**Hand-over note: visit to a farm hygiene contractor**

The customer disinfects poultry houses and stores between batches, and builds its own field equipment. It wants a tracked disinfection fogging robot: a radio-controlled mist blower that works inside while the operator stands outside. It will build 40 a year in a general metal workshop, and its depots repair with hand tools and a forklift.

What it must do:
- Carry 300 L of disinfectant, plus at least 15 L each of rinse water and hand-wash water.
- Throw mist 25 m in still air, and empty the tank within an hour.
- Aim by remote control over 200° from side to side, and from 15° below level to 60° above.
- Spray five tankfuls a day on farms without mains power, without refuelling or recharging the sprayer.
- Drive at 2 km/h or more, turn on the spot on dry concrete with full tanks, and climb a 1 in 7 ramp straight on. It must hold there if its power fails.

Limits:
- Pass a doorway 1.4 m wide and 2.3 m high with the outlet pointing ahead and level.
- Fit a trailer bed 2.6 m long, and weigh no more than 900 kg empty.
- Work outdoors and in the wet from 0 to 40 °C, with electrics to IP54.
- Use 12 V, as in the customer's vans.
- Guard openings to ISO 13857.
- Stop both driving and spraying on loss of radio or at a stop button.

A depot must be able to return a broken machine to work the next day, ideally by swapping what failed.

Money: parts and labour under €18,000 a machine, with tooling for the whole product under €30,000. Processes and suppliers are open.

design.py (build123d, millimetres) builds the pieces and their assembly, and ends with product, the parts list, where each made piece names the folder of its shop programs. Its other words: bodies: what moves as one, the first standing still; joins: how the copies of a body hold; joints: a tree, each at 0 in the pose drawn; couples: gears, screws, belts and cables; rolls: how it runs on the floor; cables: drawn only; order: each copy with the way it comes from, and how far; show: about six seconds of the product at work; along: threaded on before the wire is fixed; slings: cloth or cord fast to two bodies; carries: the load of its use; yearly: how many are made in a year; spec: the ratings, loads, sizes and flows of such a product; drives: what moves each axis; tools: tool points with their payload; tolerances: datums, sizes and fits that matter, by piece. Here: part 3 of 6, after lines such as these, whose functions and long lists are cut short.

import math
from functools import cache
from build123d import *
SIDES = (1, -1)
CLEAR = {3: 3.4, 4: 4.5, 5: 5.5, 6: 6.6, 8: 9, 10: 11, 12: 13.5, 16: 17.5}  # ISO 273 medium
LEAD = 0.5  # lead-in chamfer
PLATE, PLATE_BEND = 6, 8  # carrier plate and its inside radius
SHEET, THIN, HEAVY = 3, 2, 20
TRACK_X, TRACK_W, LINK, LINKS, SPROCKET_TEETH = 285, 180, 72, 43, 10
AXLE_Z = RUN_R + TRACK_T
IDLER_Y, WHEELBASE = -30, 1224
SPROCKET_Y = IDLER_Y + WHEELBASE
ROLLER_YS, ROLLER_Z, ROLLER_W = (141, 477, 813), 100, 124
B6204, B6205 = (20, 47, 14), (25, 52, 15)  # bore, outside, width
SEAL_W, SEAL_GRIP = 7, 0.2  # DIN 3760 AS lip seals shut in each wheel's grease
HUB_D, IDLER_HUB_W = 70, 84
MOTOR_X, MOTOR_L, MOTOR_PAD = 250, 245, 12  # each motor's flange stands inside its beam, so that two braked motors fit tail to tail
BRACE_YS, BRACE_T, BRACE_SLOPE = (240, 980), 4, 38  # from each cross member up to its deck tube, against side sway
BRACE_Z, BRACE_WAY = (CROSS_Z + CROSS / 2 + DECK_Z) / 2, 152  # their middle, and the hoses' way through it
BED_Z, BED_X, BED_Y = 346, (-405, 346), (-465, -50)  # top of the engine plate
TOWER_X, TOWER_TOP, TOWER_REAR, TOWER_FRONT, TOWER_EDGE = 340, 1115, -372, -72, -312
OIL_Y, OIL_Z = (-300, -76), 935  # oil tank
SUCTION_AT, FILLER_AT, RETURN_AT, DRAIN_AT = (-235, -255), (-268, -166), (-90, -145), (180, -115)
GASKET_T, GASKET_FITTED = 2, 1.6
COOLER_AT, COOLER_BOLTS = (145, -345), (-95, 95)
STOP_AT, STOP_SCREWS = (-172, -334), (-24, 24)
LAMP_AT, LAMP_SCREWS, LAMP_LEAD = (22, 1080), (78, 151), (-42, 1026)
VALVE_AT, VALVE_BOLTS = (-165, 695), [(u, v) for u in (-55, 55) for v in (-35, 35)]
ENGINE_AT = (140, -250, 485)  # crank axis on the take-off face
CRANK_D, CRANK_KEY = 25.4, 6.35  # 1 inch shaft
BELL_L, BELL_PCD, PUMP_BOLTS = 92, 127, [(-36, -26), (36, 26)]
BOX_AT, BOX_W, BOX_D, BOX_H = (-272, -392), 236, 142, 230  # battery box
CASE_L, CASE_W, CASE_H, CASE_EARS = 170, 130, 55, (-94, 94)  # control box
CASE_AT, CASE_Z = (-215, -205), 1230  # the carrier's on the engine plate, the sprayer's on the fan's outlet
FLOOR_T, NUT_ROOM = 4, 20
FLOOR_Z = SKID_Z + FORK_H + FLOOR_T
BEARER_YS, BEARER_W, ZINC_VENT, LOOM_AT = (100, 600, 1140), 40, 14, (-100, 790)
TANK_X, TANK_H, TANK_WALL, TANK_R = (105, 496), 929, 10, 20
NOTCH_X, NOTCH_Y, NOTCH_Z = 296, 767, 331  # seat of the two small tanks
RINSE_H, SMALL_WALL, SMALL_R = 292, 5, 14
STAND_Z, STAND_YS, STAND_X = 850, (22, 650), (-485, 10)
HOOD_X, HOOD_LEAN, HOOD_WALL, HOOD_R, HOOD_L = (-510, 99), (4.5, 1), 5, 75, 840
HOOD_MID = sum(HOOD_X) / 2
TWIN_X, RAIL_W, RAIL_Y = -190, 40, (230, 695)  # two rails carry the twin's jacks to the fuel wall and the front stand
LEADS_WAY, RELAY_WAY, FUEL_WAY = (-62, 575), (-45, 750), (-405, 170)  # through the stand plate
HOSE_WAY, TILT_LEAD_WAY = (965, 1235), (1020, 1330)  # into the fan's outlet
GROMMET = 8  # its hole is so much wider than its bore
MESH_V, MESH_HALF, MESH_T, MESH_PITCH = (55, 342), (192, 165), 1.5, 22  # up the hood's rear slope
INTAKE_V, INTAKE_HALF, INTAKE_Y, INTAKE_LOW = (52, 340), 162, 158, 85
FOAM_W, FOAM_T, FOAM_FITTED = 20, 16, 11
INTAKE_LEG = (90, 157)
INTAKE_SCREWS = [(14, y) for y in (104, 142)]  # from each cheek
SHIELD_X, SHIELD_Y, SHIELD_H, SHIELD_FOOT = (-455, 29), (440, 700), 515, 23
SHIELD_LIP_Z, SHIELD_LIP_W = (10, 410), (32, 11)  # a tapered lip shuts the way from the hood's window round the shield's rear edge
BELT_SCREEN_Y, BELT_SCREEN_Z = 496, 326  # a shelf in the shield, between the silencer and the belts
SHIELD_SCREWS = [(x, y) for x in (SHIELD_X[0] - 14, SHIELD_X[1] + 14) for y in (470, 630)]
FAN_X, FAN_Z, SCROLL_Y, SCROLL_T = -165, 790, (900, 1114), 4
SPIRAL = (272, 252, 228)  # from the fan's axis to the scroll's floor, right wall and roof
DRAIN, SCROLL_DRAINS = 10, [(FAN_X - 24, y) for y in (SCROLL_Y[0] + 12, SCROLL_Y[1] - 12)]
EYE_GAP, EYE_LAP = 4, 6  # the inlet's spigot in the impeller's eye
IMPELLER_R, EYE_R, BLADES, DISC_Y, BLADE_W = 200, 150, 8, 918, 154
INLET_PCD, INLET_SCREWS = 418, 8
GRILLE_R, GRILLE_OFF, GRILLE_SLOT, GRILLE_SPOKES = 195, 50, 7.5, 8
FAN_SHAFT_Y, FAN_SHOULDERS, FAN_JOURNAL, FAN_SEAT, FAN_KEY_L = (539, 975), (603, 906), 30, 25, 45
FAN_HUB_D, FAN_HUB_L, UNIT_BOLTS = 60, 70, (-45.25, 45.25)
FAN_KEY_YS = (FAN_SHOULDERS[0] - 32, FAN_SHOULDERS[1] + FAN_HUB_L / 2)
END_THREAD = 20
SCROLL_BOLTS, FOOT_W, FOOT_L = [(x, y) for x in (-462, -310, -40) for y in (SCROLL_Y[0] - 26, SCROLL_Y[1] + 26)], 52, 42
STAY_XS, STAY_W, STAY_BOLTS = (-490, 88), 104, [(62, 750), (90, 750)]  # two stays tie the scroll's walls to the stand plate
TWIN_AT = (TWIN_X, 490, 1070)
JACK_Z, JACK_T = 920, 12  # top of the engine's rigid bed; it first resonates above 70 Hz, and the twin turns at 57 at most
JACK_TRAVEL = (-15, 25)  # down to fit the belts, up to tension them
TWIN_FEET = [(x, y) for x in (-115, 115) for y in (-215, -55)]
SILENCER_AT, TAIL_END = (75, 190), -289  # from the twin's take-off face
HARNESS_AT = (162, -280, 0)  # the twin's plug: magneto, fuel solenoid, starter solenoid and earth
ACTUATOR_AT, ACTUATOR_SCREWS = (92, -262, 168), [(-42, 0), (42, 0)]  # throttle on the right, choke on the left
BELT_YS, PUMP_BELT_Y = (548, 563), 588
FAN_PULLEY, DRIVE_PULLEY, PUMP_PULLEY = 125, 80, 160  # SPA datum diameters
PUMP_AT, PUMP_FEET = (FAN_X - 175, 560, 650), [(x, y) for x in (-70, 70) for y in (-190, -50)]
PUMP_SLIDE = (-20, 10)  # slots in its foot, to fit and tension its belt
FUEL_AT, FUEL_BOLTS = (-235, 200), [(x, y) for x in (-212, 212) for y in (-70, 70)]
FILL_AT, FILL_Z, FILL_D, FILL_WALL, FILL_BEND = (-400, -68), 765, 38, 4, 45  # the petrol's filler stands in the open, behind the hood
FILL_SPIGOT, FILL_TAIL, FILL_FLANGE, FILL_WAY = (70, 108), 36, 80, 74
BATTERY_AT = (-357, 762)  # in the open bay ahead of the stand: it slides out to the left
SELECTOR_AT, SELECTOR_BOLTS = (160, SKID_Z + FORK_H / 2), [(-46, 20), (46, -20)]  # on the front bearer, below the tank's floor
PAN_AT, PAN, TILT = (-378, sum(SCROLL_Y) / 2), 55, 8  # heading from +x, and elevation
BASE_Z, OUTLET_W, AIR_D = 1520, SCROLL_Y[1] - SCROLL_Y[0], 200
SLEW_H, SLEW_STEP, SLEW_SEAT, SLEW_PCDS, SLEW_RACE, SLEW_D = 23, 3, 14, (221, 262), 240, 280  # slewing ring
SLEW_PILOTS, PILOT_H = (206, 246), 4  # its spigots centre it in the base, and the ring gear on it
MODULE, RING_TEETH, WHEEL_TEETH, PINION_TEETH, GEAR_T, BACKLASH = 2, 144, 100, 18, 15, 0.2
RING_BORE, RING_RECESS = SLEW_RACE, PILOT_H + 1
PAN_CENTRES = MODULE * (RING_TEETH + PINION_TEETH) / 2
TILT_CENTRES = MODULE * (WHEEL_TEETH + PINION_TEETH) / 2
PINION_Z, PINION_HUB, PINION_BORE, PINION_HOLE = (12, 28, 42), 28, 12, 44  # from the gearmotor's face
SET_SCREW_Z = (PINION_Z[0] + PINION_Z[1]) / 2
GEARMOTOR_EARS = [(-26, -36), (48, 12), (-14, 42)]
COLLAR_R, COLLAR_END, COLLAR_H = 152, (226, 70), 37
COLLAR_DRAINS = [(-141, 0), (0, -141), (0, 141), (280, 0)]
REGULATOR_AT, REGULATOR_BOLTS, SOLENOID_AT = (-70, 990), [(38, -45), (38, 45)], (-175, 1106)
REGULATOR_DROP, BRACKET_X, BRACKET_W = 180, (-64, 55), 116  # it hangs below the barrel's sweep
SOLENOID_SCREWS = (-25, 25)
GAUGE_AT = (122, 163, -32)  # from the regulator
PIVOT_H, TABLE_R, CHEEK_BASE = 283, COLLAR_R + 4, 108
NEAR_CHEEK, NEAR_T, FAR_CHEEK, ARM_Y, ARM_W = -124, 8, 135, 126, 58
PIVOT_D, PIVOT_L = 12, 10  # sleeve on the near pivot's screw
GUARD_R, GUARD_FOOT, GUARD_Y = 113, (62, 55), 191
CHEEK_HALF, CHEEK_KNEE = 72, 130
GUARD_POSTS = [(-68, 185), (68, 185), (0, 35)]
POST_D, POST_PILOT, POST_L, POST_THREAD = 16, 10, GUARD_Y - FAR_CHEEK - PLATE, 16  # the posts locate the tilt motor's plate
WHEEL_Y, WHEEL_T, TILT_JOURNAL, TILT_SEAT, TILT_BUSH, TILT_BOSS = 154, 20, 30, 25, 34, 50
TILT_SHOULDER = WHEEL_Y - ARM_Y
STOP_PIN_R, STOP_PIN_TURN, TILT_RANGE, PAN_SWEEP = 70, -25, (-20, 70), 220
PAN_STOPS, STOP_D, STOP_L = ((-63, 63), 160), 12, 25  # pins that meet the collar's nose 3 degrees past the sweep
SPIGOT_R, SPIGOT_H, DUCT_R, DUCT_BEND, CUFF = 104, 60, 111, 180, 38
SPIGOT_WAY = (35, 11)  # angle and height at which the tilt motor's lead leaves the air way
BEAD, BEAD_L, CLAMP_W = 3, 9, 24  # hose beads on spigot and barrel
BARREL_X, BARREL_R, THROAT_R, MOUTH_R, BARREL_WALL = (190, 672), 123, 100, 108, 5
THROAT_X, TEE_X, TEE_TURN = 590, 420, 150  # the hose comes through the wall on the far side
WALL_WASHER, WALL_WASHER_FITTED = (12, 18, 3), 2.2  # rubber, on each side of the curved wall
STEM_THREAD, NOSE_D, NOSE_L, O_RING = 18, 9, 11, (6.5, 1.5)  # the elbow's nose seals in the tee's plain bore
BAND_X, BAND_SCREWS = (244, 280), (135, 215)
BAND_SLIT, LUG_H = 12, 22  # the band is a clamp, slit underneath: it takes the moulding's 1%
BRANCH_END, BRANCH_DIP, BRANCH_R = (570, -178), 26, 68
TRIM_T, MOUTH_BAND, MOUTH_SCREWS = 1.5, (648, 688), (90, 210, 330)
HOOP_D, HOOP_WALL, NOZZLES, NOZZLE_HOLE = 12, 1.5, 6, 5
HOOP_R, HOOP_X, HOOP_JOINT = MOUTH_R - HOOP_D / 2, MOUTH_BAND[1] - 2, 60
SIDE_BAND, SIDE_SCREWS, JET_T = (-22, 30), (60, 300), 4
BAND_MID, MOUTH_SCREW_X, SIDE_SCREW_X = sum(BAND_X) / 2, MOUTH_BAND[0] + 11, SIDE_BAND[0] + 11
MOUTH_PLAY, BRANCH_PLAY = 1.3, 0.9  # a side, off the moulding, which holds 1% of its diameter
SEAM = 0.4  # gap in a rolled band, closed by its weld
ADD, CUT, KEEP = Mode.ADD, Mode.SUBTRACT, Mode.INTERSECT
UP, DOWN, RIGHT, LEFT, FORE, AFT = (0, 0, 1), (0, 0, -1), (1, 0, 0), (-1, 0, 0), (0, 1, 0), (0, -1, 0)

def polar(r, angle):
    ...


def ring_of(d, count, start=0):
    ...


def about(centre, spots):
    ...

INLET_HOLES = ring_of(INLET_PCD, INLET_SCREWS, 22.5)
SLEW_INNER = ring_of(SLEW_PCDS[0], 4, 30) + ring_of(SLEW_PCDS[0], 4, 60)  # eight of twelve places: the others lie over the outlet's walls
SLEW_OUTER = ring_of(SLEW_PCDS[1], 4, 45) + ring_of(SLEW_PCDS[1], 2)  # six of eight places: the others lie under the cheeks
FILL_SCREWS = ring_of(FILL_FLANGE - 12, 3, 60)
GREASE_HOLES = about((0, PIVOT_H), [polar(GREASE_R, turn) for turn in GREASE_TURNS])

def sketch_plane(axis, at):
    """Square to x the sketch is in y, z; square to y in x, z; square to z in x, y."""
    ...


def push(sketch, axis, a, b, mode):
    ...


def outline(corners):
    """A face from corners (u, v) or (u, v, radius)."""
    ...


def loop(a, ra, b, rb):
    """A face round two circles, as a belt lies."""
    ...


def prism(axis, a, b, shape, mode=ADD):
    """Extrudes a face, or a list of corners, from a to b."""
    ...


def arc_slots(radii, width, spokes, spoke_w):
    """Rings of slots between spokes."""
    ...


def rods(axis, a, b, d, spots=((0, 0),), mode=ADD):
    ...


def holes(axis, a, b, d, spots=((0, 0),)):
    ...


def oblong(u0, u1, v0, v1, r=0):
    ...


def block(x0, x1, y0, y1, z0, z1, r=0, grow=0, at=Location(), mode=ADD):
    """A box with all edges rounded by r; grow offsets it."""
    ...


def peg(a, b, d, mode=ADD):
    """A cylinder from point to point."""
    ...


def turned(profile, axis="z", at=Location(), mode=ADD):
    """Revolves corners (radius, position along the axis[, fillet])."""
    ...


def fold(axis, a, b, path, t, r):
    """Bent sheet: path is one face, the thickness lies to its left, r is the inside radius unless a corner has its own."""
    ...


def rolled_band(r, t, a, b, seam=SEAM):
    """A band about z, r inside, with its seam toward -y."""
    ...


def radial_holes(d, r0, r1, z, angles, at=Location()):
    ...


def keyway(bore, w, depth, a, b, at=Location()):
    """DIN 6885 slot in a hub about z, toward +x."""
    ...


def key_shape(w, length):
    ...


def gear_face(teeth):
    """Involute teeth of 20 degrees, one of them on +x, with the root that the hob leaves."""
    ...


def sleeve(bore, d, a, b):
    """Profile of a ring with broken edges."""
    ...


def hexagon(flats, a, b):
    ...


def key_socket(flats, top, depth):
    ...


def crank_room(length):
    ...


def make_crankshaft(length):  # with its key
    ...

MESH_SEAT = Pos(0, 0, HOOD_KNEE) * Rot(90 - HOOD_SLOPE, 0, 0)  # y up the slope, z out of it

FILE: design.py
def make_intake_seal():  # drawn free: the duct's rim sinks 5 into it
    frame = lambda grow: oblong(-INTAKE_HALF - grow, INTAKE_HALF + grow, INTAKE_V[0] - grow, INTAKE_V[1] + grow)
    with BuildPart() as part:
        prism("z", -FOAM_T, 0, frame(FOAM_W / 2))
        prism("z", -FOAM_T, 0, frame(-FOAM_W / 2), CUT)
    return part.part


def intake_path():
    """The duct's outer face in y and z, from its lower rim round the front to its upper rim."""
    low, high = ((MESH_SEAT * Pos(0, v, -HOOD_WALL - MESH_T - FOAM_FITTED)).position for v in INTAKE_V)
    return [(low.Y, low.Z), (INTAKE_Y + THIN, INTAKE_LOW), (INTAKE_Y + THIN, high.Z), (high.Y, high.Z)]


def make_intake_duct():
    half, (low, high) = INTAKE_HALF - THIN / 2, ((TWIN_X - HOOD_MID, TWIN_AT[2] - STAND_Z + travel) for travel in JACK_TRAVEL)
    with BuildPart() as part:
        fold("x", -half, half, intake_path(), THIN, 2)
        prism("y", INTAKE_Y, INTAKE_Y + THIN, loop(low, 98, high, 98), CUT)  # round the blower's mouth
    return part.part


def make_intake_cheek():
    low, corner, top, high = intake_path()
    rear, front = INTAKE_LEG
    with BuildPart() as part:
        prism("x", 0, THIN, [low, (low[0], low[1] - 30), (rear, INTAKE_LOW), (rear, 20), (front, 20), (corner[0], INTAKE_LOW - 10), top, high])
        fold("y", rear, front, [(0, 30), (0, 0), (24, 0)], THIN, 2)
        holes("z", 0, THIN, CLEAR[5], INTAKE_SCREWS)
    return part.part


def make_exhaust_shield():
    (left, right), (rear, front) = SHIELD_X, SHIELD_Y
    (foot, top), (wide, narrow), lip = SHIELD_LIP_Z, SHIELD_LIP_W, rear - 2
    pipe_y, pipe_z = TWIN_AT[1] + SILENCER_AT[0], TWIN_AT[2] + SILENCER_AT[1] - STAND_Z
    columns = range(rear + 17, front - 20, 12)
    slots = [(y, z, z + 90) for y in columns for z in (126, 226)] + [(y, 355, 495) for y in columns if abs(y - pipe_y) > 35]
    with BuildPart() as part:
        fold("z", 5, SHIELD_H, [(right, rear), (right, front), (left, front), (left, rear)], THIN, 2)
        fold("y", rear + 10, front - 20, [(right - THIN, 20), (right - THIN, 0), (right + SHIELD_FOOT, 0)], THIN, 2)
        fold("y", rear + 10, front - 20, [(left - SHIELD_FOOT, 0), (left + THIN, 0), (left + THIN, 20)], THIN, 2)
        fold("z", foot, top, [(left, rear + 10), (left, lip), (left - wide, lip)], THIN, 2)
        prism("y", lip - THIN, lip, [(left - wide, foot), (left - narrow, top), (left - wide, top)], CUT)
        with BuildSketch(sketch_plane("x", left)) as openings:
            for y, low, high in slots:
                with Locations((y, (low + high) / 2)):
                    SlotOverall(high - low, 8, rotation=90)
            add(loop((pipe_y, pipe_z + JACK_TRAVEL[0]), 24, (pipe_y, pipe_z + JACK_TRAVEL[1]), 24))
        push(openings.sketch, "x", left, left + THIN, CUT)
        holes("z", 0, THIN, CLEAR[5], SHIELD_SCREWS)
    return part.part


def make_belt_screen():
    with BuildPart() as part:
        prism("z", 0, THIN, oblong(SHIELD_X[0] + THIN, SHIELD_X[1] - THIN, BELT_SCREEN_Y, SHIELD_Y[1] - THIN, 4))
    return part.part


def make_shield_roof():
    with BuildPart() as part:
        prism("z", 0, THIN, oblong(*SHIELD_X, *SHIELD_Y, 4))
    return part.part


# ---------------------------------------------------------------- fan

OUTLET_X = (PAN_AT[0] - FAN_X - OUTLET_W / 2, PAN_AT[0] - FAN_X + OUTLET_W / 2)  # from the fan's axis
OUTLET_TOP = BASE_Z - PLATE - FAN_Z
SCROLL_FEET = [x - FAN_X for x, _ in SCROLL_BOLTS[::2]]


def make_scroll_wrap():
    floor, wall, roof = SPIRAL
    with BuildPart() as part:
        fold("y", 0, SCROLL_Y[1] - SCROLL_Y[0],
             [(OUTLET_X[1], roof), (wall, roof, roof), (wall, -floor, wall), (OUTLET_X[0], -floor, floor), (OUTLET_X[0], OUTLET_TOP)], THIN,
             0)
        holes("z", -floor - THIN, -floor, DRAIN, about((-FAN_X, -SCROLL_Y[0]), SCROLL_DRAINS))
    return part.part


def make_outlet_wall():
    with BuildPart() as part:
        prism("x", 0, THIN, oblong(0, SCROLL_Y[1] - SCROLL_Y[0], SPIRAL[2] + THIN, OUTLET_TOP))
        for bore, (y, z) in ((12, HOSE_WAY), (6, TILT_LEAD_WAY)):
            holes("x", 0, THIN, bore + GROMMET, [(y - SCROLL_Y[0], z - FAN_Z)])
    return part.part


def scroll_cheek(out):
    """Its inner face is y = 0; the feet point toward out. It reaches the floor under the outlet, so the head stands between its bolts."""
    (_, wall, roof), (left, right), rim, base = SPIRAL, OUTLET_X, THIN + 4, FLOOR_Z - FAN_Z
    foot = [(0, base + 25), (0, base), (FOOT_L, base)] if out > 0 else [(-FOOT_L, base), (0, base), (0, base + 25)]
    a, b, end = SCROLL_FEET[1] + FOOT_W / 2 + 6, SCROLL_FEET[2] - FOOT_W / 2 - 6, SCROLL_FEET[2] + FOOT_W / 2 + 6
    sole = [(left - rim, base + 12), (a, base + 12), (a + 10, base + 1), (b - 10, base + 1), (b, base + 12), (end, base + 12)]
    with BuildPart() as part:
        prism("y", 0, out * SCROLL_T,
              [(left - rim, OUTLET_TOP), *sole, (end, base + 36, 10), (wall + rim, -160, 255), (wall + rim, roof + rim, roof),
               (right + rim, roof + rim, 20), (right + rim, OUTLET_TOP)])
        for x in SCROLL_FEET:
            fold("x", x - FOOT_W / 2, x + FOOT_W / 2, foot, SCROLL_T, 5)
        holes("z", base, base + SCROLL_T, CLEAR[8], [(x, out * (SCROLL_Y[0] - SCROLL_BOLTS[0][1])) for x in SCROLL_FEET])
    return part.part


def make_scroll_stay():  # from the scroll's wall, inward
    rear, front = STAY_BOLTS[0][1] - 16, SCROLL_Y[0] - SCROLL_T
    with BuildPart() as part:
        prism("z", -SCROLL_T / 2, SCROLL_T / 2, [(0, front), (0, front - 30), (STAY_BOLTS[0][0] - 18, rear, 10), (STAY_W, rear, 10), (STAY_W, front)])
        holes("z", -SCROLL_T, SCROLL_T, CLEAR[8], STAY_BOLTS)
    return part.part


def make_scroll_back():
    with BuildPart() as part:
        add(scroll_cheek(-1))
        holes("y", -SCROLL_T, 0, 36)
        holes("y", -SCROLL_T, 0, CLEAR[10], [(x, 0) for x in UNIT_BOLTS])
    return part.part


def make_scroll_front():
    with BuildPart() as part:
        add(scroll_cheek(1))
        holes("y", 0, SCROLL_T, 2 * IMPELLER_R + 4)
        holes("y", 0, SCROLL_T, 4, INLET_HOLES)
        holes("y", 0, SCROLL_T, CLEAR[6], [(PAN_AT[0] - FAN_X, CASE_Z - FAN_Z + z) for z in CASE_EARS])
    return part.part


def make_inlet_plate():
    with BuildPart() as part:
        rods("z", 0, THIN, INLET_PCD + 24)
        holes("z", 0, THIN, 2 * (EYE_R - EYE_GAP - THIN))
        holes("z", 0, THIN, CLEAR[4], INLET_HOLES)
    return part.part


INLET_REACH = SCROLL_Y[1] - DISC_Y - BLADE_W - SCROLL_T + EYE_LAP


def make_inlet_spigot():
    with BuildPart() as part:
        rolled_band(EYE_R - EYE_GAP - THIN, THIN, -INLET_REACH, 0)
    return part.part


def make_inlet_collar():
    with BuildPart() as part:
        rolled_band(GRILLE_R - THIN, THIN, 0, GRILLE_OFF)
    return part.part


def make_inlet_guard():  # its slots are 90 from the impeller: ISO 13857 asks 20 behind slots up to 8
    radii = [GRILLE_R - 11 - k * (GRILLE_SLOT + SCROLL_T) for k in range(13)]
    with BuildPart() as part:
        rods("z", 0, SCROLL_T, 2 * GRILLE_R)
        prism("z", 0, SCROLL_T, arc_slots(radii, GRILLE_SLOT, GRILLE_SPOKES, 10), CUT)
    return part.part


def make_impeller_disc():
    with BuildPart() as part:
        rods("z", 0, SCROLL_T, 2 * IMPELLER_R)
        holes("z", 0, SCROLL_T, FAN_HUB_D + 0.2)
    return part.part


def make_impeller_blade():  # its root is welded to the hub: the blades bear the 190 N m of gyroscopic moment in a spin turn
    hub = FAN_HUB_D / 2
    with BuildPart() as part:
        prism("y", -SHEET / 2, SHEET / 2,
              [(hub, 0), (IMPELLER_R, 0), (IMPELLER_R, BLADE_W), (EYE_R, BLADE_W), (EYE_R, BLADE_W - 16, 10), (hub + 10, 50, 10), (hub, 50)])
    return part.part


def make_impeller_ring():
    with BuildPart() as part:
        rods("z", 0, SCROLL_T, 2 * IMPELLER_R)
        holes("z", 0, SCROLL_T, 2 * EYE_R)
    return part.part


def make_impeller_hub():
    with BuildPart() as part:
        turned(sleeve(FAN_SEAT, FAN_HUB_D, 0, FAN_HUB_L))
        keyway(FAN_SEAT, 8, 3.3, 0, FAN_HUB_L)
    return part.part


def end_hole(z, way, d=8, deep=END_THREAD):
    """A thread in a shaft's end, with the drill's run-out."""
    core = {6: 2.5, 8: 3.4}[d]
    turned([(0, z), (d / 2, z), (d / 2, z + way * deep), (core, z + way * deep), (core, z + way * (deep + 4)), (0, z + way * (deep + 6))],
           mode=CUT)


def make_fan_shaft():
    (a, b), (c, d), r, R = FAN_SHAFT_Y, FAN_SHOULDERS, FAN_SEAT / 2, FAN_JOURNAL / 2
    profile = [(0, a), (r - 1, a), (r, a + 1), (r, c), (R - LEAD, c), (R, c + LEAD), (R, d - LEAD), (R - LEAD, d), (r, d), (r, b - 1),
               (r - 1, b), (0, b)]
    with BuildPart() as part:
        turned([(radius, y - a) for radius, y in profile])
        end_hole(0, 1)
        end_hole(b - a, -1)
        for y in FAN_KEY_YS:
            prism("x", r - 4, R, [(u, v + y - a, k) for u, v, k in key_shape(8, FAN_KEY_L)], CUT)
    return part.part


def make_bearing_housing():
    with BuildPart() as part:
        for y in UNIT_BOLTS:
            prism("z", 0, 12, loop((0, 0), 42, (0, y), 11))
        rods("z", 12, 21, 68)
        holes("z", 0, 21, 42.4)
        holes("z", 6, 18, 50.4)
        holes("z", 0, 12, 11.5, [(0, y) for y in UNIT_BOLTS])
    return part.part


def make_bearing_insert():
    r = FAN_JOURNAL / 2
    with BuildPart() as part:
        turned([(r, 1), (21, 1), (21, 6.1), (25, 6.1), (25, 17.9), (21, 17.9), (21, 38), (r, 38)])
        holes("x", 0, 22, 6, [(0, 31)])
    return part.part


def pulley(datum, a, b, grooves, bore, key, key_depth):
    """SPA grooves (ISO 4183) at the given places along z."""
    r = datum / 2
    rim = [corner for z in grooves for corner in ((r + 2.8, z - 6.45), (r - 11, z - 1.7), (r - 11, z + 1.7), (r + 2.8, z + 6.45))]
    with BuildPart() as part:
        turned([(bore / 2, a), (r + 2.8, a), *rim, (r + 2.8, b), (bore / 2, b)])
        keyway(bore, key, key_depth, a, b)
    return part.part


def make_fan_pulley():
    return pulley(FAN_PULLEY, 0, 35, [y - FAN_SHAFT_Y[0] + 1 for y in BELT_YS], FAN_SEAT, 8, 3.3)


def make_drive_pulley():
    return pulley(DRIVE_PULLEY, -15, 15, [0], FAN_SEAT, 8, 3.3)


def make_pump_pulley():
    return pulley(PUMP_PULLEY, -15, 15, [0], 20, 6, 2.8)


def make_clutch():
    with BuildPart() as part:
        add(pulley(FAN_PULLEY, 10, 85, [y - TWIN_AT[1] for y in BELT_YS], CRANK_D, CRANK_KEY, 3))
        turned([(60, 10), (74, 10, 3), (74, 46, 3), (60, 46)])  # drum
    return part.part


@cache
def make_belt(a, datum_a, datum_b):
    """SPA section, from a pulley at the origin to one at a."""
    path = (Plane.XZ * loop((0, 0), datum_a / 2, a, datum_b / 2)).face().outer_wire()
    start, along = path @ 0, path % 0
    out = along.cross(Vector(FORE))
    out *= math.copysign(1, out.dot(start - Vector(a[0], 0, a[1]) / 2))
    section = Wire.make_polygon([start + out * r + Vector(FORE) * y for r, y in ((2.4, -6.3), (2.4, 6.3), (-7.6, 2.86), (-7.6, -2.86))])
    with BuildPart() as part:
        sweep(Face(section), path)
    return part.part


ACTUATOR_HOLES = [spot for s in SIDES for spot in about((s * ACTUATOR_AT[0], ACTUATOR_AT[2]), ACTUATOR_SCREWS)]

def make_twin_engine():
    base, (x, y, z) = JACK_Z - TWIN_AT[2], ACTUATOR_AT
    with BuildPart() as part:
        prism("y", -250, 0, oblong(-95, 95, base + 10, 100, 45))
        prism("z", base, base + 15, oblong(-132, 132, -235, -35, 14))
        for s in SIDES:
            lean = Rot(0, s * 45, 0)
            block(-42, 42, -190, -70, 60, 230, 10, at=lean)
            for k in range(5):
                block(-58, 58, -205, -55, 115 + 18 * k, 122 + 18 * k, at=lean)
            peg((s * 120, -80, 150), (s * 120, 60, 185), 32)  # exhaust pipes
        turned([(0, -250), (140, -250), (140, -325, 25), (95, -325), (85, -342), (0, -342)], "y")  # blower housing
        block(-110, 110, -300, -100, 200, 283, 25)  # air cleaner
        block(-40, 40, -260, -150, 90, 210)
        rods("x", -185, 185, 110, [SILENCER_AT])  # silencer
        rods("x", TAIL_END, -185, 34, [SILENCER_AT])  # tail pipe
        holes("x", TAIL_END, -185, 31, [SILENCER_AT])
        rods("y", -240, -100, 66, [(118, -30)])  # starter
        block(130, HARNESS_AT[0], HARNESS_AT[1] - 14, HARNESS_AT[1] + 14, -12, 12, 2)  # keyed plug
        block(-x - 52, x + 52, y, y + 8, z - 20, z + 20)  # control bracket
        rods("y", y - 26, y, 8, [(s * 16, z) for s in SIDES])  # throttle and choke levers
        holes("y", y, y + 8, 6, ACTUATOR_HOLES)
        holes("z", base, base + 15, CLEAR[8], TWIN_FEET)
        crank_room(120)
    return part.part


def make_twin_crankshaft():
    with BuildPart() as part:
        add(make_crankshaft(84))
        holes("y", 64, 84, 8)
    return part.part


def make_engine_actuator():  # pulls its lever by a wire, against the lever's spring
    with BuildPart() as part:
        prism("y", -3, 0, oblong(-50, 50, -18, 18, 6))
        block(-30, 30, -44, -2, -20, 20, 5)
        holes("y", -3, 0, CLEAR[6], ACTUATOR_SCREWS)
    return part.part


def make_liquid_pump():
    base = FLOOR_Z - PUMP_AT[2]
    with BuildPart() as part:
        prism("y", -60, 0, loop((0, 0), 38, (0, -35), 58))  # reduction gear
        rods("y", -190, -60, 110, [(0, -35)])
        rods("x", -92, 92, 96, [(-125, -35)])  # diaphragm heads
        rods("z", 0, 75, 70, [(0, -140)])  # air vessel
        block(-38, 38, -180, -40, base + 4, -70)
        prism("z", base, base + 6, oblong(-102, 92, -205, -35, 10))
        rods("z", 0, 45, 22, [(72, -125)])  # pressure port
        rods("x", 60, 125, 25, [(-125, -62)])  # suction port
        for x, y in PUMP_FEET:
            prism("z", base, base + 6, loop((x + PUMP_SLIDE[0], y), CLEAR[8] / 2, (x + PUMP_SLIDE[1], y), CLEAR[8] / 2), CUT)
        holes("y", -40, 0, 25.1)
        holes("y", -40, -25, 40.2)
    return part.part


def make_liquid_pump_shaft():
    seat = PUMP_BELT_Y - PUMP_AT[1] - 15
    with BuildPart() as part:
        turned([(0, -39.9), (20, -39.9), (20, -25.1), (12.5, -25.1), (12.5, seat), (10, seat), (10, seat + 29), (0, seat + 29)], "y")
        block(-3, 3, seat + 3, seat + 26, 0, 12.5)
        holes("y", seat + 9, seat + 29, 8)
    return part.part


def make_fuel_tank():
    with BuildPart() as part:
        block(-195, 195, -105, 105, 0, 285, 25)
        for y in (-70, 70):
            prism("z", 0, 8, oblong(-226, 226, y - 16, y + 16, 8))
        spigot, (tip, root) = [(FILL_AT[0] - FUEL_AT[0], FILL_Z - FLOOR_Z)], (y - FUEL_AT[1] for y in FILL_SPIGOT)
        block(-230, -125, -140, root, 215, 320, 8, mode=CUT)
        rods("y", tip, root + 20, FILL_D, spigot)
        holes("y", tip, root + 10, FILL_D - 6, spigot)
        rods("y", -125, -80, 8, [(-85, 272)])  # breather
        rods("z", 270, 305, 12, [(FUEL_WAY[0] - FUEL_AT[0], FUEL_WAY[1] - FUEL_AT[1])])
        holes("z", 0, 8, CLEAR[8], FUEL_BOLTS)
    return part.part


def make_filler_elbow():  # about the foot of the neck's axis
    with BuildPart() as part:
        with BuildLine(Plane.YZ) as path:
            FilletPolyline((FILL_SPIGOT[1] - FILL_AT[1] - 3, 0), (0, 0), (0, STAND_Z - FLOOR_T - FILL_Z - 2), radius=FILL_BEND)
        with BuildSketch(Plane(origin=path.line @ 0, z_dir=path.line % 0)):
            Circle(FILL_D / 2 + FILL_WALL)
            Circle(FILL_D / 2 - 0.2, mode=CUT)
        sweep()
    return part.part


def make_fuel_neck():
    r = FILL_D / 2
    with BuildPart() as part:
        turned([(r - 2, -FILL_TAIL), (r, -FILL_TAIL), (r, 0), (FILL_FLANGE / 2, 0), (FILL_FLANGE / 2, 4), (26, 4), (26, 50), (23, 50), (23, 12),
                (r - 2, 4)])
        peg((20, 0, 16), (40, 0, 16), 8)  # for the tank's breather
        holes("z", 0, 4, CLEAR[5], FILL_SCREWS)
    return part.part


def make_fuel_cap():
    with BuildPart() as part:
        turned([(26, 36), (30, 36), (30, 56, 4), (0, 56), (0, 50), (26, 50)])
        rods("z", 37, 52, 4, ring_of(60, 12))
    return part.part


def make_selector():
    with BuildPart() as part:
        prism("y", 0, 6, oblong(-56, 56, -30, 30, 8))
        block(-28, 28, 2, 76, -28, 28, 6)  # three-way valve
        rods("y", -BEARER_W - 25, 0, 25)  # from the sump
        rods("x", -130, 58, 26, [(45, 0)])
        rods("z", 0, 60, 19, [(46, 45)])  # from the rinse tank
        rods("y", 76, 115, 25)  # drain
        rods("z", 28, 44, 16, [(0, 45)])
        block(-9, 9, 37, 115, 44, 53, 3)  # lever
        turned([(0, 11), (33, 11), (33, 150, 12), (0, 150)], "y", Pos(-130, 0, 0))  # filter bowl
        rods("z", 0, 98, 30, [(-130, 45)])
        rods("y", -5, 45, 25, [(-130, 83)])  # to the pump
        holes("y", 0, 6, CLEAR[6], SELECTOR_BOLTS)
    return part.part


# ---------------------------------------------------------------- turret

def collar_face(grow=0):
    return loop((0, 0), COLLAR_R + grow, (COLLAR_END[0], 0), COLLAR_END[1] + grow)


def from_pan(spot):
    return spot[0] - PAN_AT[0], spot[1] - PAN_AT[1]


def make_turret_base():
    end, half = from_pan(SOLENOID_AT)[0] + 55, OUTLET_W / 2 + 8
    with BuildPart() as part:
        prism("z", -PLATE, 0, collar_face(4))
        prism("z", -PLATE, 0, [(0, -87), (end, -87, 20), (end, 132, 30), (0, 132)])
        prism("z", -PLATE, 0, oblong(-half, half, -half, half, 4))  # roofs the outlet's corners
        holes("z", -PLATE, 0, DRAIN, COLLAR_DRAINS)
        holes("z", -PLATE, 0, SLEW_PILOTS[0])
        holes("z", -PLATE, 0, 6, SLEW_INNER + about((PAN_CENTRES, 0), GEARMOTOR_EARS))
        holes("z", -PLATE, 0, PINION_HOLE, [(PAN_CENTRES, 0)])
        holes("z", -PLATE, 0, CLEAR[6], about(from_pan(SOLENOID_AT), [(x, 10) for x in SOLENOID_SCREWS]))
    return part.part


def make_regulator_bracket():  # from the turret base's underside down to the regulator's seat
    left, right = BRACKET_X
    with BuildPart() as part:
        fold("y", -BRACKET_W / 2, BRACKET_W / 2, [(left, REGULATOR_DROP), (left, 0), (right, 0)], PLATE, PLATE_BEND)
        holes("z", 0, PLATE, 52)
        holes("z", 0, PLATE, CLEAR[6], REGULATOR_BOLTS)
    return part.part


def make_regulator_rib():  # keeps the bracket from swaying
    with BuildPart() as part:
        prism("y", -PLATE / 2, PLATE / 2,
              [(0, PLATE + 10), (10, PLATE), (58, PLATE), (30, 40), (30, REGULATOR_DROP), (0, REGULATOR_DROP)])
    return part.part


def make_collar():
    with BuildPart() as part:
        prism("z", 0, COLLAR_H, collar_face())
        prism("z", 0, COLLAR_H, collar_face(-THIN), CUT)
        lean = math.degrees(math.asin((COLLAR_R - COLLAR_END[1]) / COLLAR_END[0]))
        block(100, 100 + SEAM, 100, 200, 0, COLLAR_H, at=Rot(0, 0, -lean), mode=CUT)
    return part.part


def make_collar_lid():
    with BuildPart() as part:
        prism("z", 0, THIN, collar_face())
        holes("z", 0, THIN, 2 * COLLAR_R - 2 * THIN)
        block(-200, 85, -200, 200, 0, THIN, mode=CUT)
    return part.part


def make_slewing_inner():
    r = SLEW_RACE / 2
    with BuildPart() as part:
        turned([(AIR_D / 2, 0), (r, 0), (r, 9), (r + 3, 9), (r + 3, 17), (r, 17), (r, SLEW_H), (AIR_D / 2, SLEW_H)])
        turned(sleeve(AIR_D, SLEW_PILOTS[0] - 0.2, -PILOT_H, 1))
        holes("z", 0, SLEW_H, CLEAR[6], SLEW_INNER)
        holes("z", SLEW_SEAT, SLEW_H, 11, SLEW_INNER)
    return part.part


def make_slewing_outer():
    r, R, top = SLEW_RACE / 2 + 0.05, SLEW_D / 2, SLEW_STEP + SLEW_H
    with BuildPart() as part:
        turned([(r, SLEW_STEP), (R, SLEW_STEP), (R, top), (r, top), (r, 17.05), (r + 3, 17.05), (r + 3, 8.95), (r, 8.95)])
        turned(sleeve(2 * r, SLEW_PILOTS[1] - 0.05, top - 1, top + PILOT_H))
        holes("z", top - 16, top, 6, SLEW_OUTER)
    return part.part


def make_ring_gear():
    with BuildPart() as part:
        extrude(gear_face(RING_TEETH), GEAR_T, dir=UP)
        holes("z", 0, GEAR_T, RING_BORE)
        holes("z", 0, RING_RECESS, SLEW_PILOTS[1])
        holes("z", 0, GEAR_T, CLEAR[6], SLEW_OUTER)
    return part.part


def make_pinion():
    with BuildPart() as part:
        prism("z", PINION_Z[1], PINION_Z[2], gear_face(PINION_TEETH))
        rods("z", PINION_Z[0], PINION_Z[1], PINION_HUB)
        holes("z", 0, PINION_Z[2], PINION_BORE)
        keyway(PINION_BORE, 4, 1.8, 0, PINION_Z[2])
        holes("x", 0, PINION_HUB, 6, [(0, SET_SCREW_Z)])
    return part.part


def make_head_motor():
    with BuildPart() as part:
        turned([(0, 0), (31, 0), (31, -44, 8), (0, -44)])  # worm wheel housing
        turned(sleeve(18, PINION_HOLE - 0.2, -1, PILOT_H))  # pilot
        for u, v in GEARMOTOR_EARS:
            prism("z", -8, 0, loop((0, 0), 20, (u, v), 8))
        rods("y", -50, 25, 30, [(22, -30)])  # worm
        rods("y", -150, -50, 58, [(22, -36)])
        rods("z", -58, -44, 36)  # encoder
        holes("z", -8, 0, CLEAR[6], GEARMOTOR_EARS)
        holes("z", -30, 0, 16.1)
        holes("z", -30, -15, 30.2)
    return part.part


def make_head_motor_shaft():
    r = PINION_BORE / 2
    with BuildPart() as part:
        turned([(0, -29.9), (15, -29.9), (15, -15.1), (8, -15.1), (8, PINION_Z[0]), (r, PINION_Z[0]), (r, PINION_Z[2]), (0, PINION_Z[2])])
        block(0, r + 1.5, -2, 2, PINION_Z[0] + 3, PINION_Z[2] - 3)  # key 4 x 4
    return part.part


def make_turntable():
    with BuildPart() as part:
        rods("z", -PLATE, 0, 2 * TABLE_R)
        prism("z", -PLATE, 0, oblong(-CHEEK_BASE - 6, CHEEK_BASE + 6, NEAR_CHEEK - 8, 0, 8))
        prism("z", -PLATE, 0, oblong(-80, 80, 0, PAN_STOPS[1] + 13, 8))
        holes("z", -PLATE, 0, STOP_D + 0.3, [(x, PAN_STOPS[1]) for x in PAN_STOPS[0]])
        holes("z", -PLATE, 0, AIR_D)
        holes("z", -PLATE, 0, CLEAR[6], SLEW_OUTER)
    return part.part


def make_duct_spigot():
    with BuildPart() as part:
        rolled_band(SPIGOT_R - THIN, THIN, 0, SPIGOT_H)
        radial_holes(6 + GROMMET, SPIGOT_R - 5, SPIGOT_R + 1, SPIGOT_WAY[1], SPIGOT_WAY[:1])
    return part.part


def make_spigot_bead():
    with BuildPart() as part:
        rolled_band(SPIGOT_R, BEAD, SPIGOT_H - BEAD_L, SPIGOT_H)
    return part.part


def make_pan_stop_pin():
    with BuildPart() as part:
        rods("z", -STOP_L, 0, STOP_D)
    return part.part


def make_near_cheek():
    with BuildPart() as part:
        prism("y", 0, NEAR_T, [(-CHEEK_BASE, 0), (CHEEK_BASE, 0), (24, PIVOT_H + 24, 18), (-24, PIVOT_H + 24, 18)])
        holes("y", 0, NEAR_T, 8, [(0, PIVOT_H)])
    return part.part


def guard_face(grow=0):
    return loop((0, PIVOT_H), GUARD_R + grow, (0, GUARD_FOOT[0]), GUARD_FOOT[1] + grow)


def make_far_cheek():
    with BuildPart() as part:
        prism("y", 0, PLATE, guard_face(4))
        prism("y", 0, PLATE, oblong(-CHEEK_HALF, CHEEK_HALF, 0, CHEEK_KNEE))
        holes("y", 0, PLATE, TILT_BOSS - 5.8, [(0, PIVOT_H)])
        holes("y", 0, PLATE, POST_PILOT, GUARD_POSTS)
        holes("y", 0, PLATE, 6, GREASE_HOLES)
        with BuildSketch(sketch_plane("y", 0)) as slot:  # ends the tilt 3 degrees past its range
            with BuildLine(mode=Mode.PRIVATE) as arc:
                CenterArc((0, PIVOT_H), STOP_PIN_R, 270 + TILT_RANGE[0] - 3 + STOP_PIN_TURN, TILT_RANGE[1] - TILT_RANGE[0] + 6)
            SlotArc(arc.edges()[0], 20)
        push(slot.sketch, "y", 0, PLATE, CUT)
    return part.part


def make_cheek_rib():
    with BuildPart() as part:
        prism("x", 0, PLATE, [(0, 0), (0, CHEEK_KNEE), (-14, CHEEK_KNEE), (-30, 0)])
    return part.part


def make_gear_guard():
    depth = GUARD_Y - FAR_CHEEK - PLATE
    lean = math.degrees(math.asin((GUARD_R - GUARD_FOOT[1]) / (PIVOT_H - GUARD_FOOT[0])))
    with BuildPart() as part:
        prism("y", 0, depth, guard_face())
        prism("y", 0, depth, guard_face(-THIN), CUT)
        block(80, 160, 0, depth, -100, SEAM - 100, at=Pos(0, 0, PIVOT_H) * Rot(0, lean, 0), mode=CUT)
    return part.part


def make_guard_lid():
    pinion = (0, PIVOT_H - TILT_CENTRES)
    with BuildPart() as part:
        prism("y", 0, PLATE, guard_face())
        holes("y", 0, PLATE, PINION_HOLE, [pinion])
        holes("y", 0, PLATE, 6, about(pinion, GEARMOTOR_EARS))
        holes("y", 0, PLATE, POST_PILOT, GUARD_POSTS)
    return part.part


def make_guard_post():
    r, end = POST_PILOT / 2 - 0.03, POST_L / 2 + PLATE - 1
    half = [(r - LEAD, end), (r, end - LEAD), (r, POST_L / 2), (POST_D / 2 - LEAD, POST_L / 2), (POST_D / 2, POST_L / 2 - LEAD)]
    with BuildPart() as part:
        turned([(0, -end), *((radius, -z) for radius, z in half), *half[::-1], (0, end)])
        for s in SIDES:
            end_hole(s * end, -s, 6, POST_THREAD)
    return part.part


def make_tilt_boss():
    end, r, R = WHEEL_Y - FAR_CHEEK - 1, TILT_BUSH / 2, TILT_BOSS / 2
    with BuildPart() as part:
        turned([(r + LEAD, 0), (R - 3 - LEAD, 0), (R - 3, LEAD), (R - 3, PLATE), (R, PLATE), (R, end - LEAD), (R - LEAD, end), (r, end),
                (r, LEAD)])
    return part.part


def make_tilt_shaft():
    r, R, shoulder = TILT_SEAT / 2, TILT_JOURNAL / 2, TILT_SHOULDER
    end = shoulder + WHEEL_T - 0.5
    with BuildPart() as part:
        turned([(0, -4), (19, -4), (20, -3), (20, 0), (R, 0), (R, shoulder - LEAD), (R - LEAD, shoulder), (r, shoulder), (r, end - LEAD),
                (r - LEAD, end), (0, end)])
        end_hole(end, -1)
        prism("x", r - 4, R, loop((0, shoulder), 4, (0, end + 4), 4), CUT)
    return part.part


def make_tilt_key():  # DIN 6885 B
    with BuildPart() as part:
        block(0, 7, -4, 4, 0, WHEEL_T - 0.3)
    return part.part


WHEEL_WINDOW, WHEEL_WINDOWS = 44, ring_of(124, 5, 11)


def make_tilt_wheel():
    with BuildPart() as part:
        extrude(gear_face(WHEEL_TEETH), WHEEL_T, dir=UP)
        holes("z", 0, WHEEL_T, TILT_SEAT)
        keyway(TILT_SEAT, 8, 3.3, 0, WHEEL_T)
        holes("z", 0, WHEEL_T, WHEEL_WINDOW, WHEEL_WINDOWS)
        holes("z", 0, WHEEL_T, 10, [polar(STOP_PIN_R, STOP_PIN_TURN)])
    return part.part


def barrel_arm(pivot):
    with BuildPart() as part:
        prism("y", -PLATE / 2, PLATE / 2, oblong(-28, BAND_X[1], -ARM_W / 2, ARM_W / 2, 8))
        holes("y", -PLATE, PLATE, pivot)
    return part.part


def make_near_arm():
    return barrel_arm(14)


def make_far_arm():
    return barrel_arm(TILT_JOURNAL + 0.2)


def make_tilt_stop_pin():  # ISO 7379
    with BuildPart() as part:
        turned([(0, -16), (4.4, -16), (5, -15.4), (5, 0), (6, 0), (6, 12), (9, 12), (9, 21), (0, 21)])
        key_socket(6, 21, 5)
    return part.part


def make_pivot_sleeve():
    r, R = 8.5 / 2, PIVOT_D / 2
    with BuildPart() as part:
        turned([(r, 0), (R - 0.3, 0), (R, 0.3), (R, PIVOT_L - 0.3), (R - 0.3, PIVOT_L), (r, PIVOT_L)])
    return part.part


# ---------------------------------------------------------------- barrel and duct
# Round pieces of the barrel are built about z, which lies along the barrel; their x points down.

BRANCH_SEAT = Pos(-BRANCH_END[1], 0, BRANCH_END[0]) * Rot(0, BRANCH_DIP, 0)
TAPER = (BARREL_R - THROAT_R) / (THROAT_X - BAND_X[1] - 6)
TEE_SEAT = Rot(0, 0, TEE_TURN) * Pos(THROAT_R + TAPER * (THROAT_X - TEE_X), 0, TEE_X) * Rot(0, 90 - math.degrees(math.atan(TAPER)), 0)


@cache
def barrel_body(w=0):
    """With the caps that close the mould, which are cut off."""
    rear, mouth = BARREL_X[0] - BARREL_WALL - 2, BARREL_X[1] + BARREL_WALL + 2
    bead = BARREL_X[0] + BEAD_L
    belly, lip = BARREL_R, MOUTH_R - MOUTH_PLAY
    half = [(SPIGOT_R + BEAD, rear), (SPIGOT_R + BEAD, bead), (SPIGOT_R, bead + 4), (SPIGOT_R, BAND_X[0] - 14, 2),
            (belly, BAND_X[0] - 10, 7),
            (belly, BAND_X[1] + 6, 60), (THROAT_R, THROAT_X, 25), (lip, 612, 25), (lip, mouth)]
    section = outline(half + [(-c[0], *c[1:]) for c in half[::-1]])
    with BuildPart() as part:
        with BuildSketch(Plane.XZ.rotated((0, 0, 180))):
            add(offset(section, -w, mode=Mode.PRIVATE) if w else section)
            split(bisect_by=Plane.YZ)
        revolve(axis=Axis.Z)
        with Locations(BRANCH_SEAT * Pos(0, 0, BARREL_WALL + 2 - w)):
            Cylinder(BRANCH_R - BRANCH_PLAY - w, 320, rotation=(0, 0, 90), align=(Align.CENTER, Align.CENTER, Align.MAX))
        fillet([e for e in part.edges() if e.geom_type == GeomType.BSPLINE], 4 + w)
    return part.part


def make_barrel():
    with BuildPart() as part:
        add(barrel_body())
        add(barrel_body(BARREL_WALL), mode=CUT)
        holes("z", BARREL_X[0] - 10, BARREL_X[0], 2 * BARREL_R)
        holes("z", BARREL_X[1], BARREL_X[1] + 10, 2 * BARREL_R)
        peg(*((BRANCH_SEAT * Pos(0, 0, z)).position for z in (0, 10)), 2 * BRANCH_R + 4, CUT)
        radial_holes(CLEAR[5], BARREL_R - 8, BARREL_R + 1, BAND_MID, BAND_SCREWS)
        radial_holes(CLEAR[5], MOUTH_R - 8, MOUTH_R + 1, MOUTH_SCREW_X, MOUTH_SCREWS)
        radial_holes(CLEAR[5], BRANCH_R - 8, BRANCH_R + 1, SIDE_SCREW_X, SIDE_SCREWS, BRANCH_SEAT)
        peg(*((TEE_SEAT * Pos(0, 0, z)).position for z in (1, -BARREL_WALL - 2)), CLEAR[12], CUT)
    return part.part


def make_barrel_band():  # built with its slit toward -y
    with BuildPart() as part:
        rolled_band(BARREL_R, ARM_Y - BARREL_R, *BAND_X, BAND_SLIT)
        radial_holes(CLEAR[5], BARREL_R - 1, ARM_Y + 1, BAND_MID, [angle - 90 for angle in BAND_SCREWS])
    return part.part


def make_band_lug():
    half = (BAND_X[1] - BAND_X[0]) / 2
    with BuildPart() as part:
        prism("y", -PLATE / 2, PLATE / 2, [(0, -half), (LUG_H, 6 - half, 6), (LUG_H, half - 6, 6), (0, half)])
        holes("y", -PLATE, PLATE, CLEAR[6], [(LUG_H / 2, 0)])
    return part.part


def make_mouth_band():
    with BuildPart() as part:
        rolled_band(MOUTH_R, TRIM_T, *MOUTH_BAND)
        radial_holes(CLEAR[5], MOUTH_R - 1, MOUTH_R + 3, MOUTH_SCREW_X, MOUTH_SCREWS)
    return part.part


def make_side_band():
    with BuildPart() as part:
        rolled_band(BRANCH_R, TRIM_T, *SIDE_BAND)
        radial_holes(CLEAR[5], BRANCH_R - 1, BRANCH_R + 3, SIDE_SCREW_X, SIDE_SCREWS)
    return part.part


def make_nozzle_ring():
    with BuildPart() as part:
        with BuildSketch(Plane.XZ.rotated((0, 0, HOOP_JOINT))):
            with Locations((HOOP_R, 0)):
                Circle(HOOP_D / 2)
                Circle(HOOP_D / 2 - HOOP_WALL, mode=CUT)
        revolve(axis=Axis.Z, revolution_arc=359.99)  # the ends are butt welded
        holes("z", 0, HOOP_D, NOZZLE_HOLE, ring_of(2 * HOOP_R, NOZZLES, 30) + [(-HOOP_R, 0)])
    return part.part


def make_nozzle():
    with BuildPart() as part:
        rods("z", -2, 0, NOZZLE_HOLE - 0.1)
        hexagon(17, 0, 10)
        turned([(0, 10), (7.5, 10), (7.5, 20), (4, 24), (0, 24)])
        holes("z", -2, 20, 3)
        holes("z", 20, 24, 0.8)
    return part.part


def make_hose_elbow():
    with BuildPart() as part:
        rods("z", -2, 0, NOZZLE_HOLE - 0.1)
        block(-7, 24, -7, 7, 0, 14)
        rods("z", -16, 0, 8, [(17, 0)])
        holes("z", -2, 9, 3.5)
        holes("x", 0, 17, 4, [(0, 7)])
        holes("z", -16, 9, 4, [(17, 0)])
    return part.part


def make_hose_tail():
    with BuildPart() as part:
        turned([(1.5, -2), (NOZZLE_HOLE / 2 - 0.05, -2), (NOZZLE_HOLE / 2 - 0.05, 0), (6, 0), (6, 4), (2.5, 4), (2.5, 16), (1.5, 16)])
    return part.part


def make_jet_bar():  # across the side outlet
    with BuildPart() as part:
        rods("z", 0, JET_T, 2 * (BRANCH_R + TRIM_T))
        prism("z", 0, JET_T, oblong(-100, 100, -10, 10), KEEP)
        holes("z", 0, JET_T, NOZZLE_HOLE)
    return part.part


TEE_FACE = -BARREL_WALL - 0.3 - WALL_WASHER_FITTED  # in the hollow of the wall
NOSE_END = -STEM_THREAD - NOSE_L
O_RING_Z, ELBOW_PORT, TEE_PORT, TEE_END = NOSE_END + 3.5, 11, NOSE_END - 8, NOSE_END - 28


def make_barrel_elbow():
    r, groove = NOSE_D / 2 - 0.04, NOSE_D / 2 - 0.8 * O_RING[1]
    low, high = (O_RING_Z - s * 0.7 * O_RING[1] for s in SIDES)
    with BuildPart() as part:
        turned([(0, 18), (9, 18), (9, WALL_WASHER_FITTED), (6, WALL_WASHER_FITTED), (6, -STEM_THREAD), (r, -STEM_THREAD), (r, high),
                (groove, high), (groove, low), (r, low), (r, NOSE_END + LEAD), (r - LEAD, NOSE_END), (0, NOSE_END)])
        rods("x", -28, 0, 8, [(0, ELBOW_PORT)])
        holes("z", NOSE_END, ELBOW_PORT + 3, 4)
        holes("x", -28, 0, 5, [(0, ELBOW_PORT)])
    return part.part


def make_barrel_tee():  # a cone leads the O-ring into its bore
    r, floor = NOSE_D / 2, -STEM_THREAD - 2
    with BuildPart() as part:
        rods("z", TEE_PORT - 8, TEE_FACE, 18)
        rods("x", 0, 28, 8, [(0, TEE_PORT)])
        rods("z", TEE_END, TEE_PORT - 8, 5)
        turned([(0, TEE_FACE), (6, TEE_FACE), (6, floor), (r + 0.6, floor), (r, floor - 2), (r, NOSE_END - 2), (0, NOSE_END - 2)], mode=CUT)
        holes("z", TEE_PORT - 3, NOSE_END, 6)
        holes("z", TEE_END, TEE_PORT, 3)
        holes("x", 0, 28, 5, [(0, TEE_PORT)])
    return part.part


def duct_station(s):
    """A plane across the duct, s along it from the turntable."""
    turn = 90 - TILT
    rise = PIVOT_H - DUCT_BEND * math.tan(math.radians(turn / 2))
    arc = DUCT_BEND * math.radians(turn)
    angle = math.degrees(min(max(s - rise, 0), arc) / DUCT_BEND)
    return Pos(DUCT_BEND, 0, min(s, rise)) * Rot(0, angle, 0) * Pos(-DUCT_BEND, 0, max(s - rise - arc, 0))


def make_duct():
    turn, ribs, r = math.radians(90 - TILT), 22, SPIGOT_R
    barrel = PIVOT_H + BARREL_X[0] + DUCT_BEND * (turn - 2 * math.tan(turn / 2))
    corrugation = [(SPIGOT_H + (barrel - SPIGOT_H) * k / (2 * ribs), r, DUCT_R if k % 2 else r + 2) for k in range(1, 2 * ribs)]
    cuff = lambda start, way: [(start + way * s, r + out, r + out + 2)
                               for s, out in ((0, BEAD + 0.2), (BEAD_L, BEAD + 0.2), (BEAD_L + 4, 0), (CUFF, 0))]
    sections = [*cuff(SPIGOT_H, -1)[::-1], *corrugation, *cuff(barrel, 1)]  # along the duct, inside radius, outside radius
    with BuildPart() as part:
        for mode, radius in ((ADD, 2), (CUT, 1)):
            loft([Face(Wire.make_circle(section[radius], Plane(duct_station(section[0])))) for section in sections], ruled=True, mode=mode)
    return part.part


def hose_clamp(r, w, housing):
    with BuildPart() as part:
        rods("z", -w / 2, w / 2, 2 * r + 1.6)
        block(r, r + 11, -housing, housing, -7, 7, 2)
        holes("z", -w / 2, w / 2, 2 * r)
    return part.part


def make_duct_clamp():
    return hose_clamp(SPIGOT_R + 2, CLAMP_W, 16)


def make_filler_clamp():
    return hose_clamp(FILL_D / 2 + FILL_WALL - 0.4, 12, 10)


def make_regulator():  # its body below the plate
    with BuildPart() as part:
        block(-24, 50, -125, 135, -50, 0, 5)
        rods("z", 0, 40, 30)
        turned([(0, 40), (23, 40), (23, 92, 4), (0, 92)])  # pressure knob
        rods("z", 0, 75, 30, [(-8, -98)])
        block(-48, 16, -116, -80, 68, 112, 12)  # lever head
        peg((-20, -98, 95), (8, -98, 150), 14)
        peg((4, -98, 142), (26, -98, 186), 24)
        rods("z", -72, -50, 20, [(12, -90), (12, -30), (12, 90)])
        peg((30, 130, -40), (30, GAUGE_AT[1], -40), 14)
        peg((22, GAUGE_AT[1], -40), (GAUGE_AT[0], GAUGE_AT[1], -40), 16)
        rods("z", -52, GAUGE_AT[2], 22, [GAUGE_AT[:2]])
        holes("z", GAUGE_AT[2] - 14, GAUGE_AT[2], 12, [GAUGE_AT[:2]])
        holes("z", -14, 0, 6, REGULATOR_BOLTS)
    return part.part


def make_gauge():
    with BuildPart() as part:
        rods("z", -11, 0, 12)
        block(-7, 7, -7, 7, 0, 12)
        turned([(0, -14), (33, -14, 2), (33, 14, 4), (0, 14)], "y", Pos(0, 0, 38))
    return part.part


def make_spray_valve():
    with BuildPart() as part:
        block(-45, 45, -8, 26, -34, 0, 3)
        rods("z", -78, -34, 34, [(0, 10)])
        rods("z", -52, -34, 12, [(s * 32, 10) for s in SIDES])
        holes("z", -14, 0, 6, [(x, 10) for x in SOLENOID_SCREWS])
    return part.part


# ---------------------------------------------------------------- where the copies stand

def seat(point, out, x_dir=None):
    """z points along out: the side of a screw's head."""
    return Plane(origin=point, z_dir=out, x_dir=x_dir).location


def on_x(x, spots, way):
    return [seat((x, *spot), (way, 0, 0)) for spot in spots]


def on_y(y, spots, way):
    return [seat((u, y, v), (0, way, 0)) for u, v in spots]


def on_z(z, spots, way=1):
    return [seat((*spot, z), (0, 0, way)) for spot in spots]


def within(frame, places):
    return [frame * place for place in places]


def radial(r, z, angles):
    return [seat((*polar(r, a), z), (*polar(1, a), 0)) for a in angles]


def wheel(side, y, z):
    """On a track's centre plane, z outward."""
    return seat((side * TRACK_X, y, z), (side, 0, 0), UP)


FLIP = Rot(180, 0, 0)
BRACES = [Pos(0, y, BRACE_Z) * Rot(-s * BRACE_SLOPE, 0, 0) for y, s in zip(BRACE_YS, SIDES)]
ROLLERS = [wheel(s, y, ROLLER_Z) for s in SIDES for y in ROLLER_YS]
IDLERS = [wheel(s, IDLER_Y, AXLE_Z) for s in SIDES]
SPROCKETS = [wheel(s, SPROCKET_Y, AXLE_Z) for s in SIDES]
MOTORS = [seat((s * MOTOR_X, SPROCKET_Y, AXLE_Z), (s, 0, 0), AFT) for s in SIDES]
HUBS = [w * Pos(0, 0, MOTOR_X - TRACK_X) for w in SPROCKETS]
both_ends = lambda wheels, z: [w * end * Pos(0, 0, z) for w in wheels for end in (Location(), FLIP)]
BEARINGS = both_ends(ROLLERS, ROLLER_W / 2 - SEAL_W - B6204[2]) + both_ends(IDLERS, IDLER_HUB_W / 2 - SEAL_W - B6204[2])
ENGINE, TWIN, PUMP = Pos(ENGINE_AT), Pos(TWIN_AT), Pos(PUMP_AT)
OIL_PUMP = ENGINE * Pos(0, BELL_L, 0)
COOLER, STOP, LAMP = Pos(*COOLER_AT, TOWER_TOP), Pos(*STOP_AT, TOWER_TOP), Pos(LAMP_AT[0], TOWER_REAR - SHEET, LAMP_AT[1])
COVER_Z = TOWER_TOP + GASKET_FITTED
SUCTION_BOSS, *BOSSES = on_z(OIL_Z, [SUCTION_AT, DRAIN_AT], -1) + on_z(COVER_Z + SHEET, [FILLER_AT, RETURN_AT])
VALVE = Pos(-TOWER_X, *VALVE_AT)
CASES = [Pos(*CASE_AT, BED_Z), seat((PAN_AT[0], SCROLL_Y[1] + SCROLL_T, CASE_Z), FORE, UP)]
BATTERIES = [Pos(*BOX_AT, BED_Z), Pos(*BATTERY_AT, FLOOR_Z) * Rot(0, 0, 90)]
FLOOR, TANK_TOP = Pos(0, 0, FLOOR_Z), FLOOR_Z + TANK_H
RINSE = FLOOR * Pos(NOTCH_X, NOTCH_Y, NOTCH_Z)
WASH = RINSE * Pos(0, 0, RINSE_H)
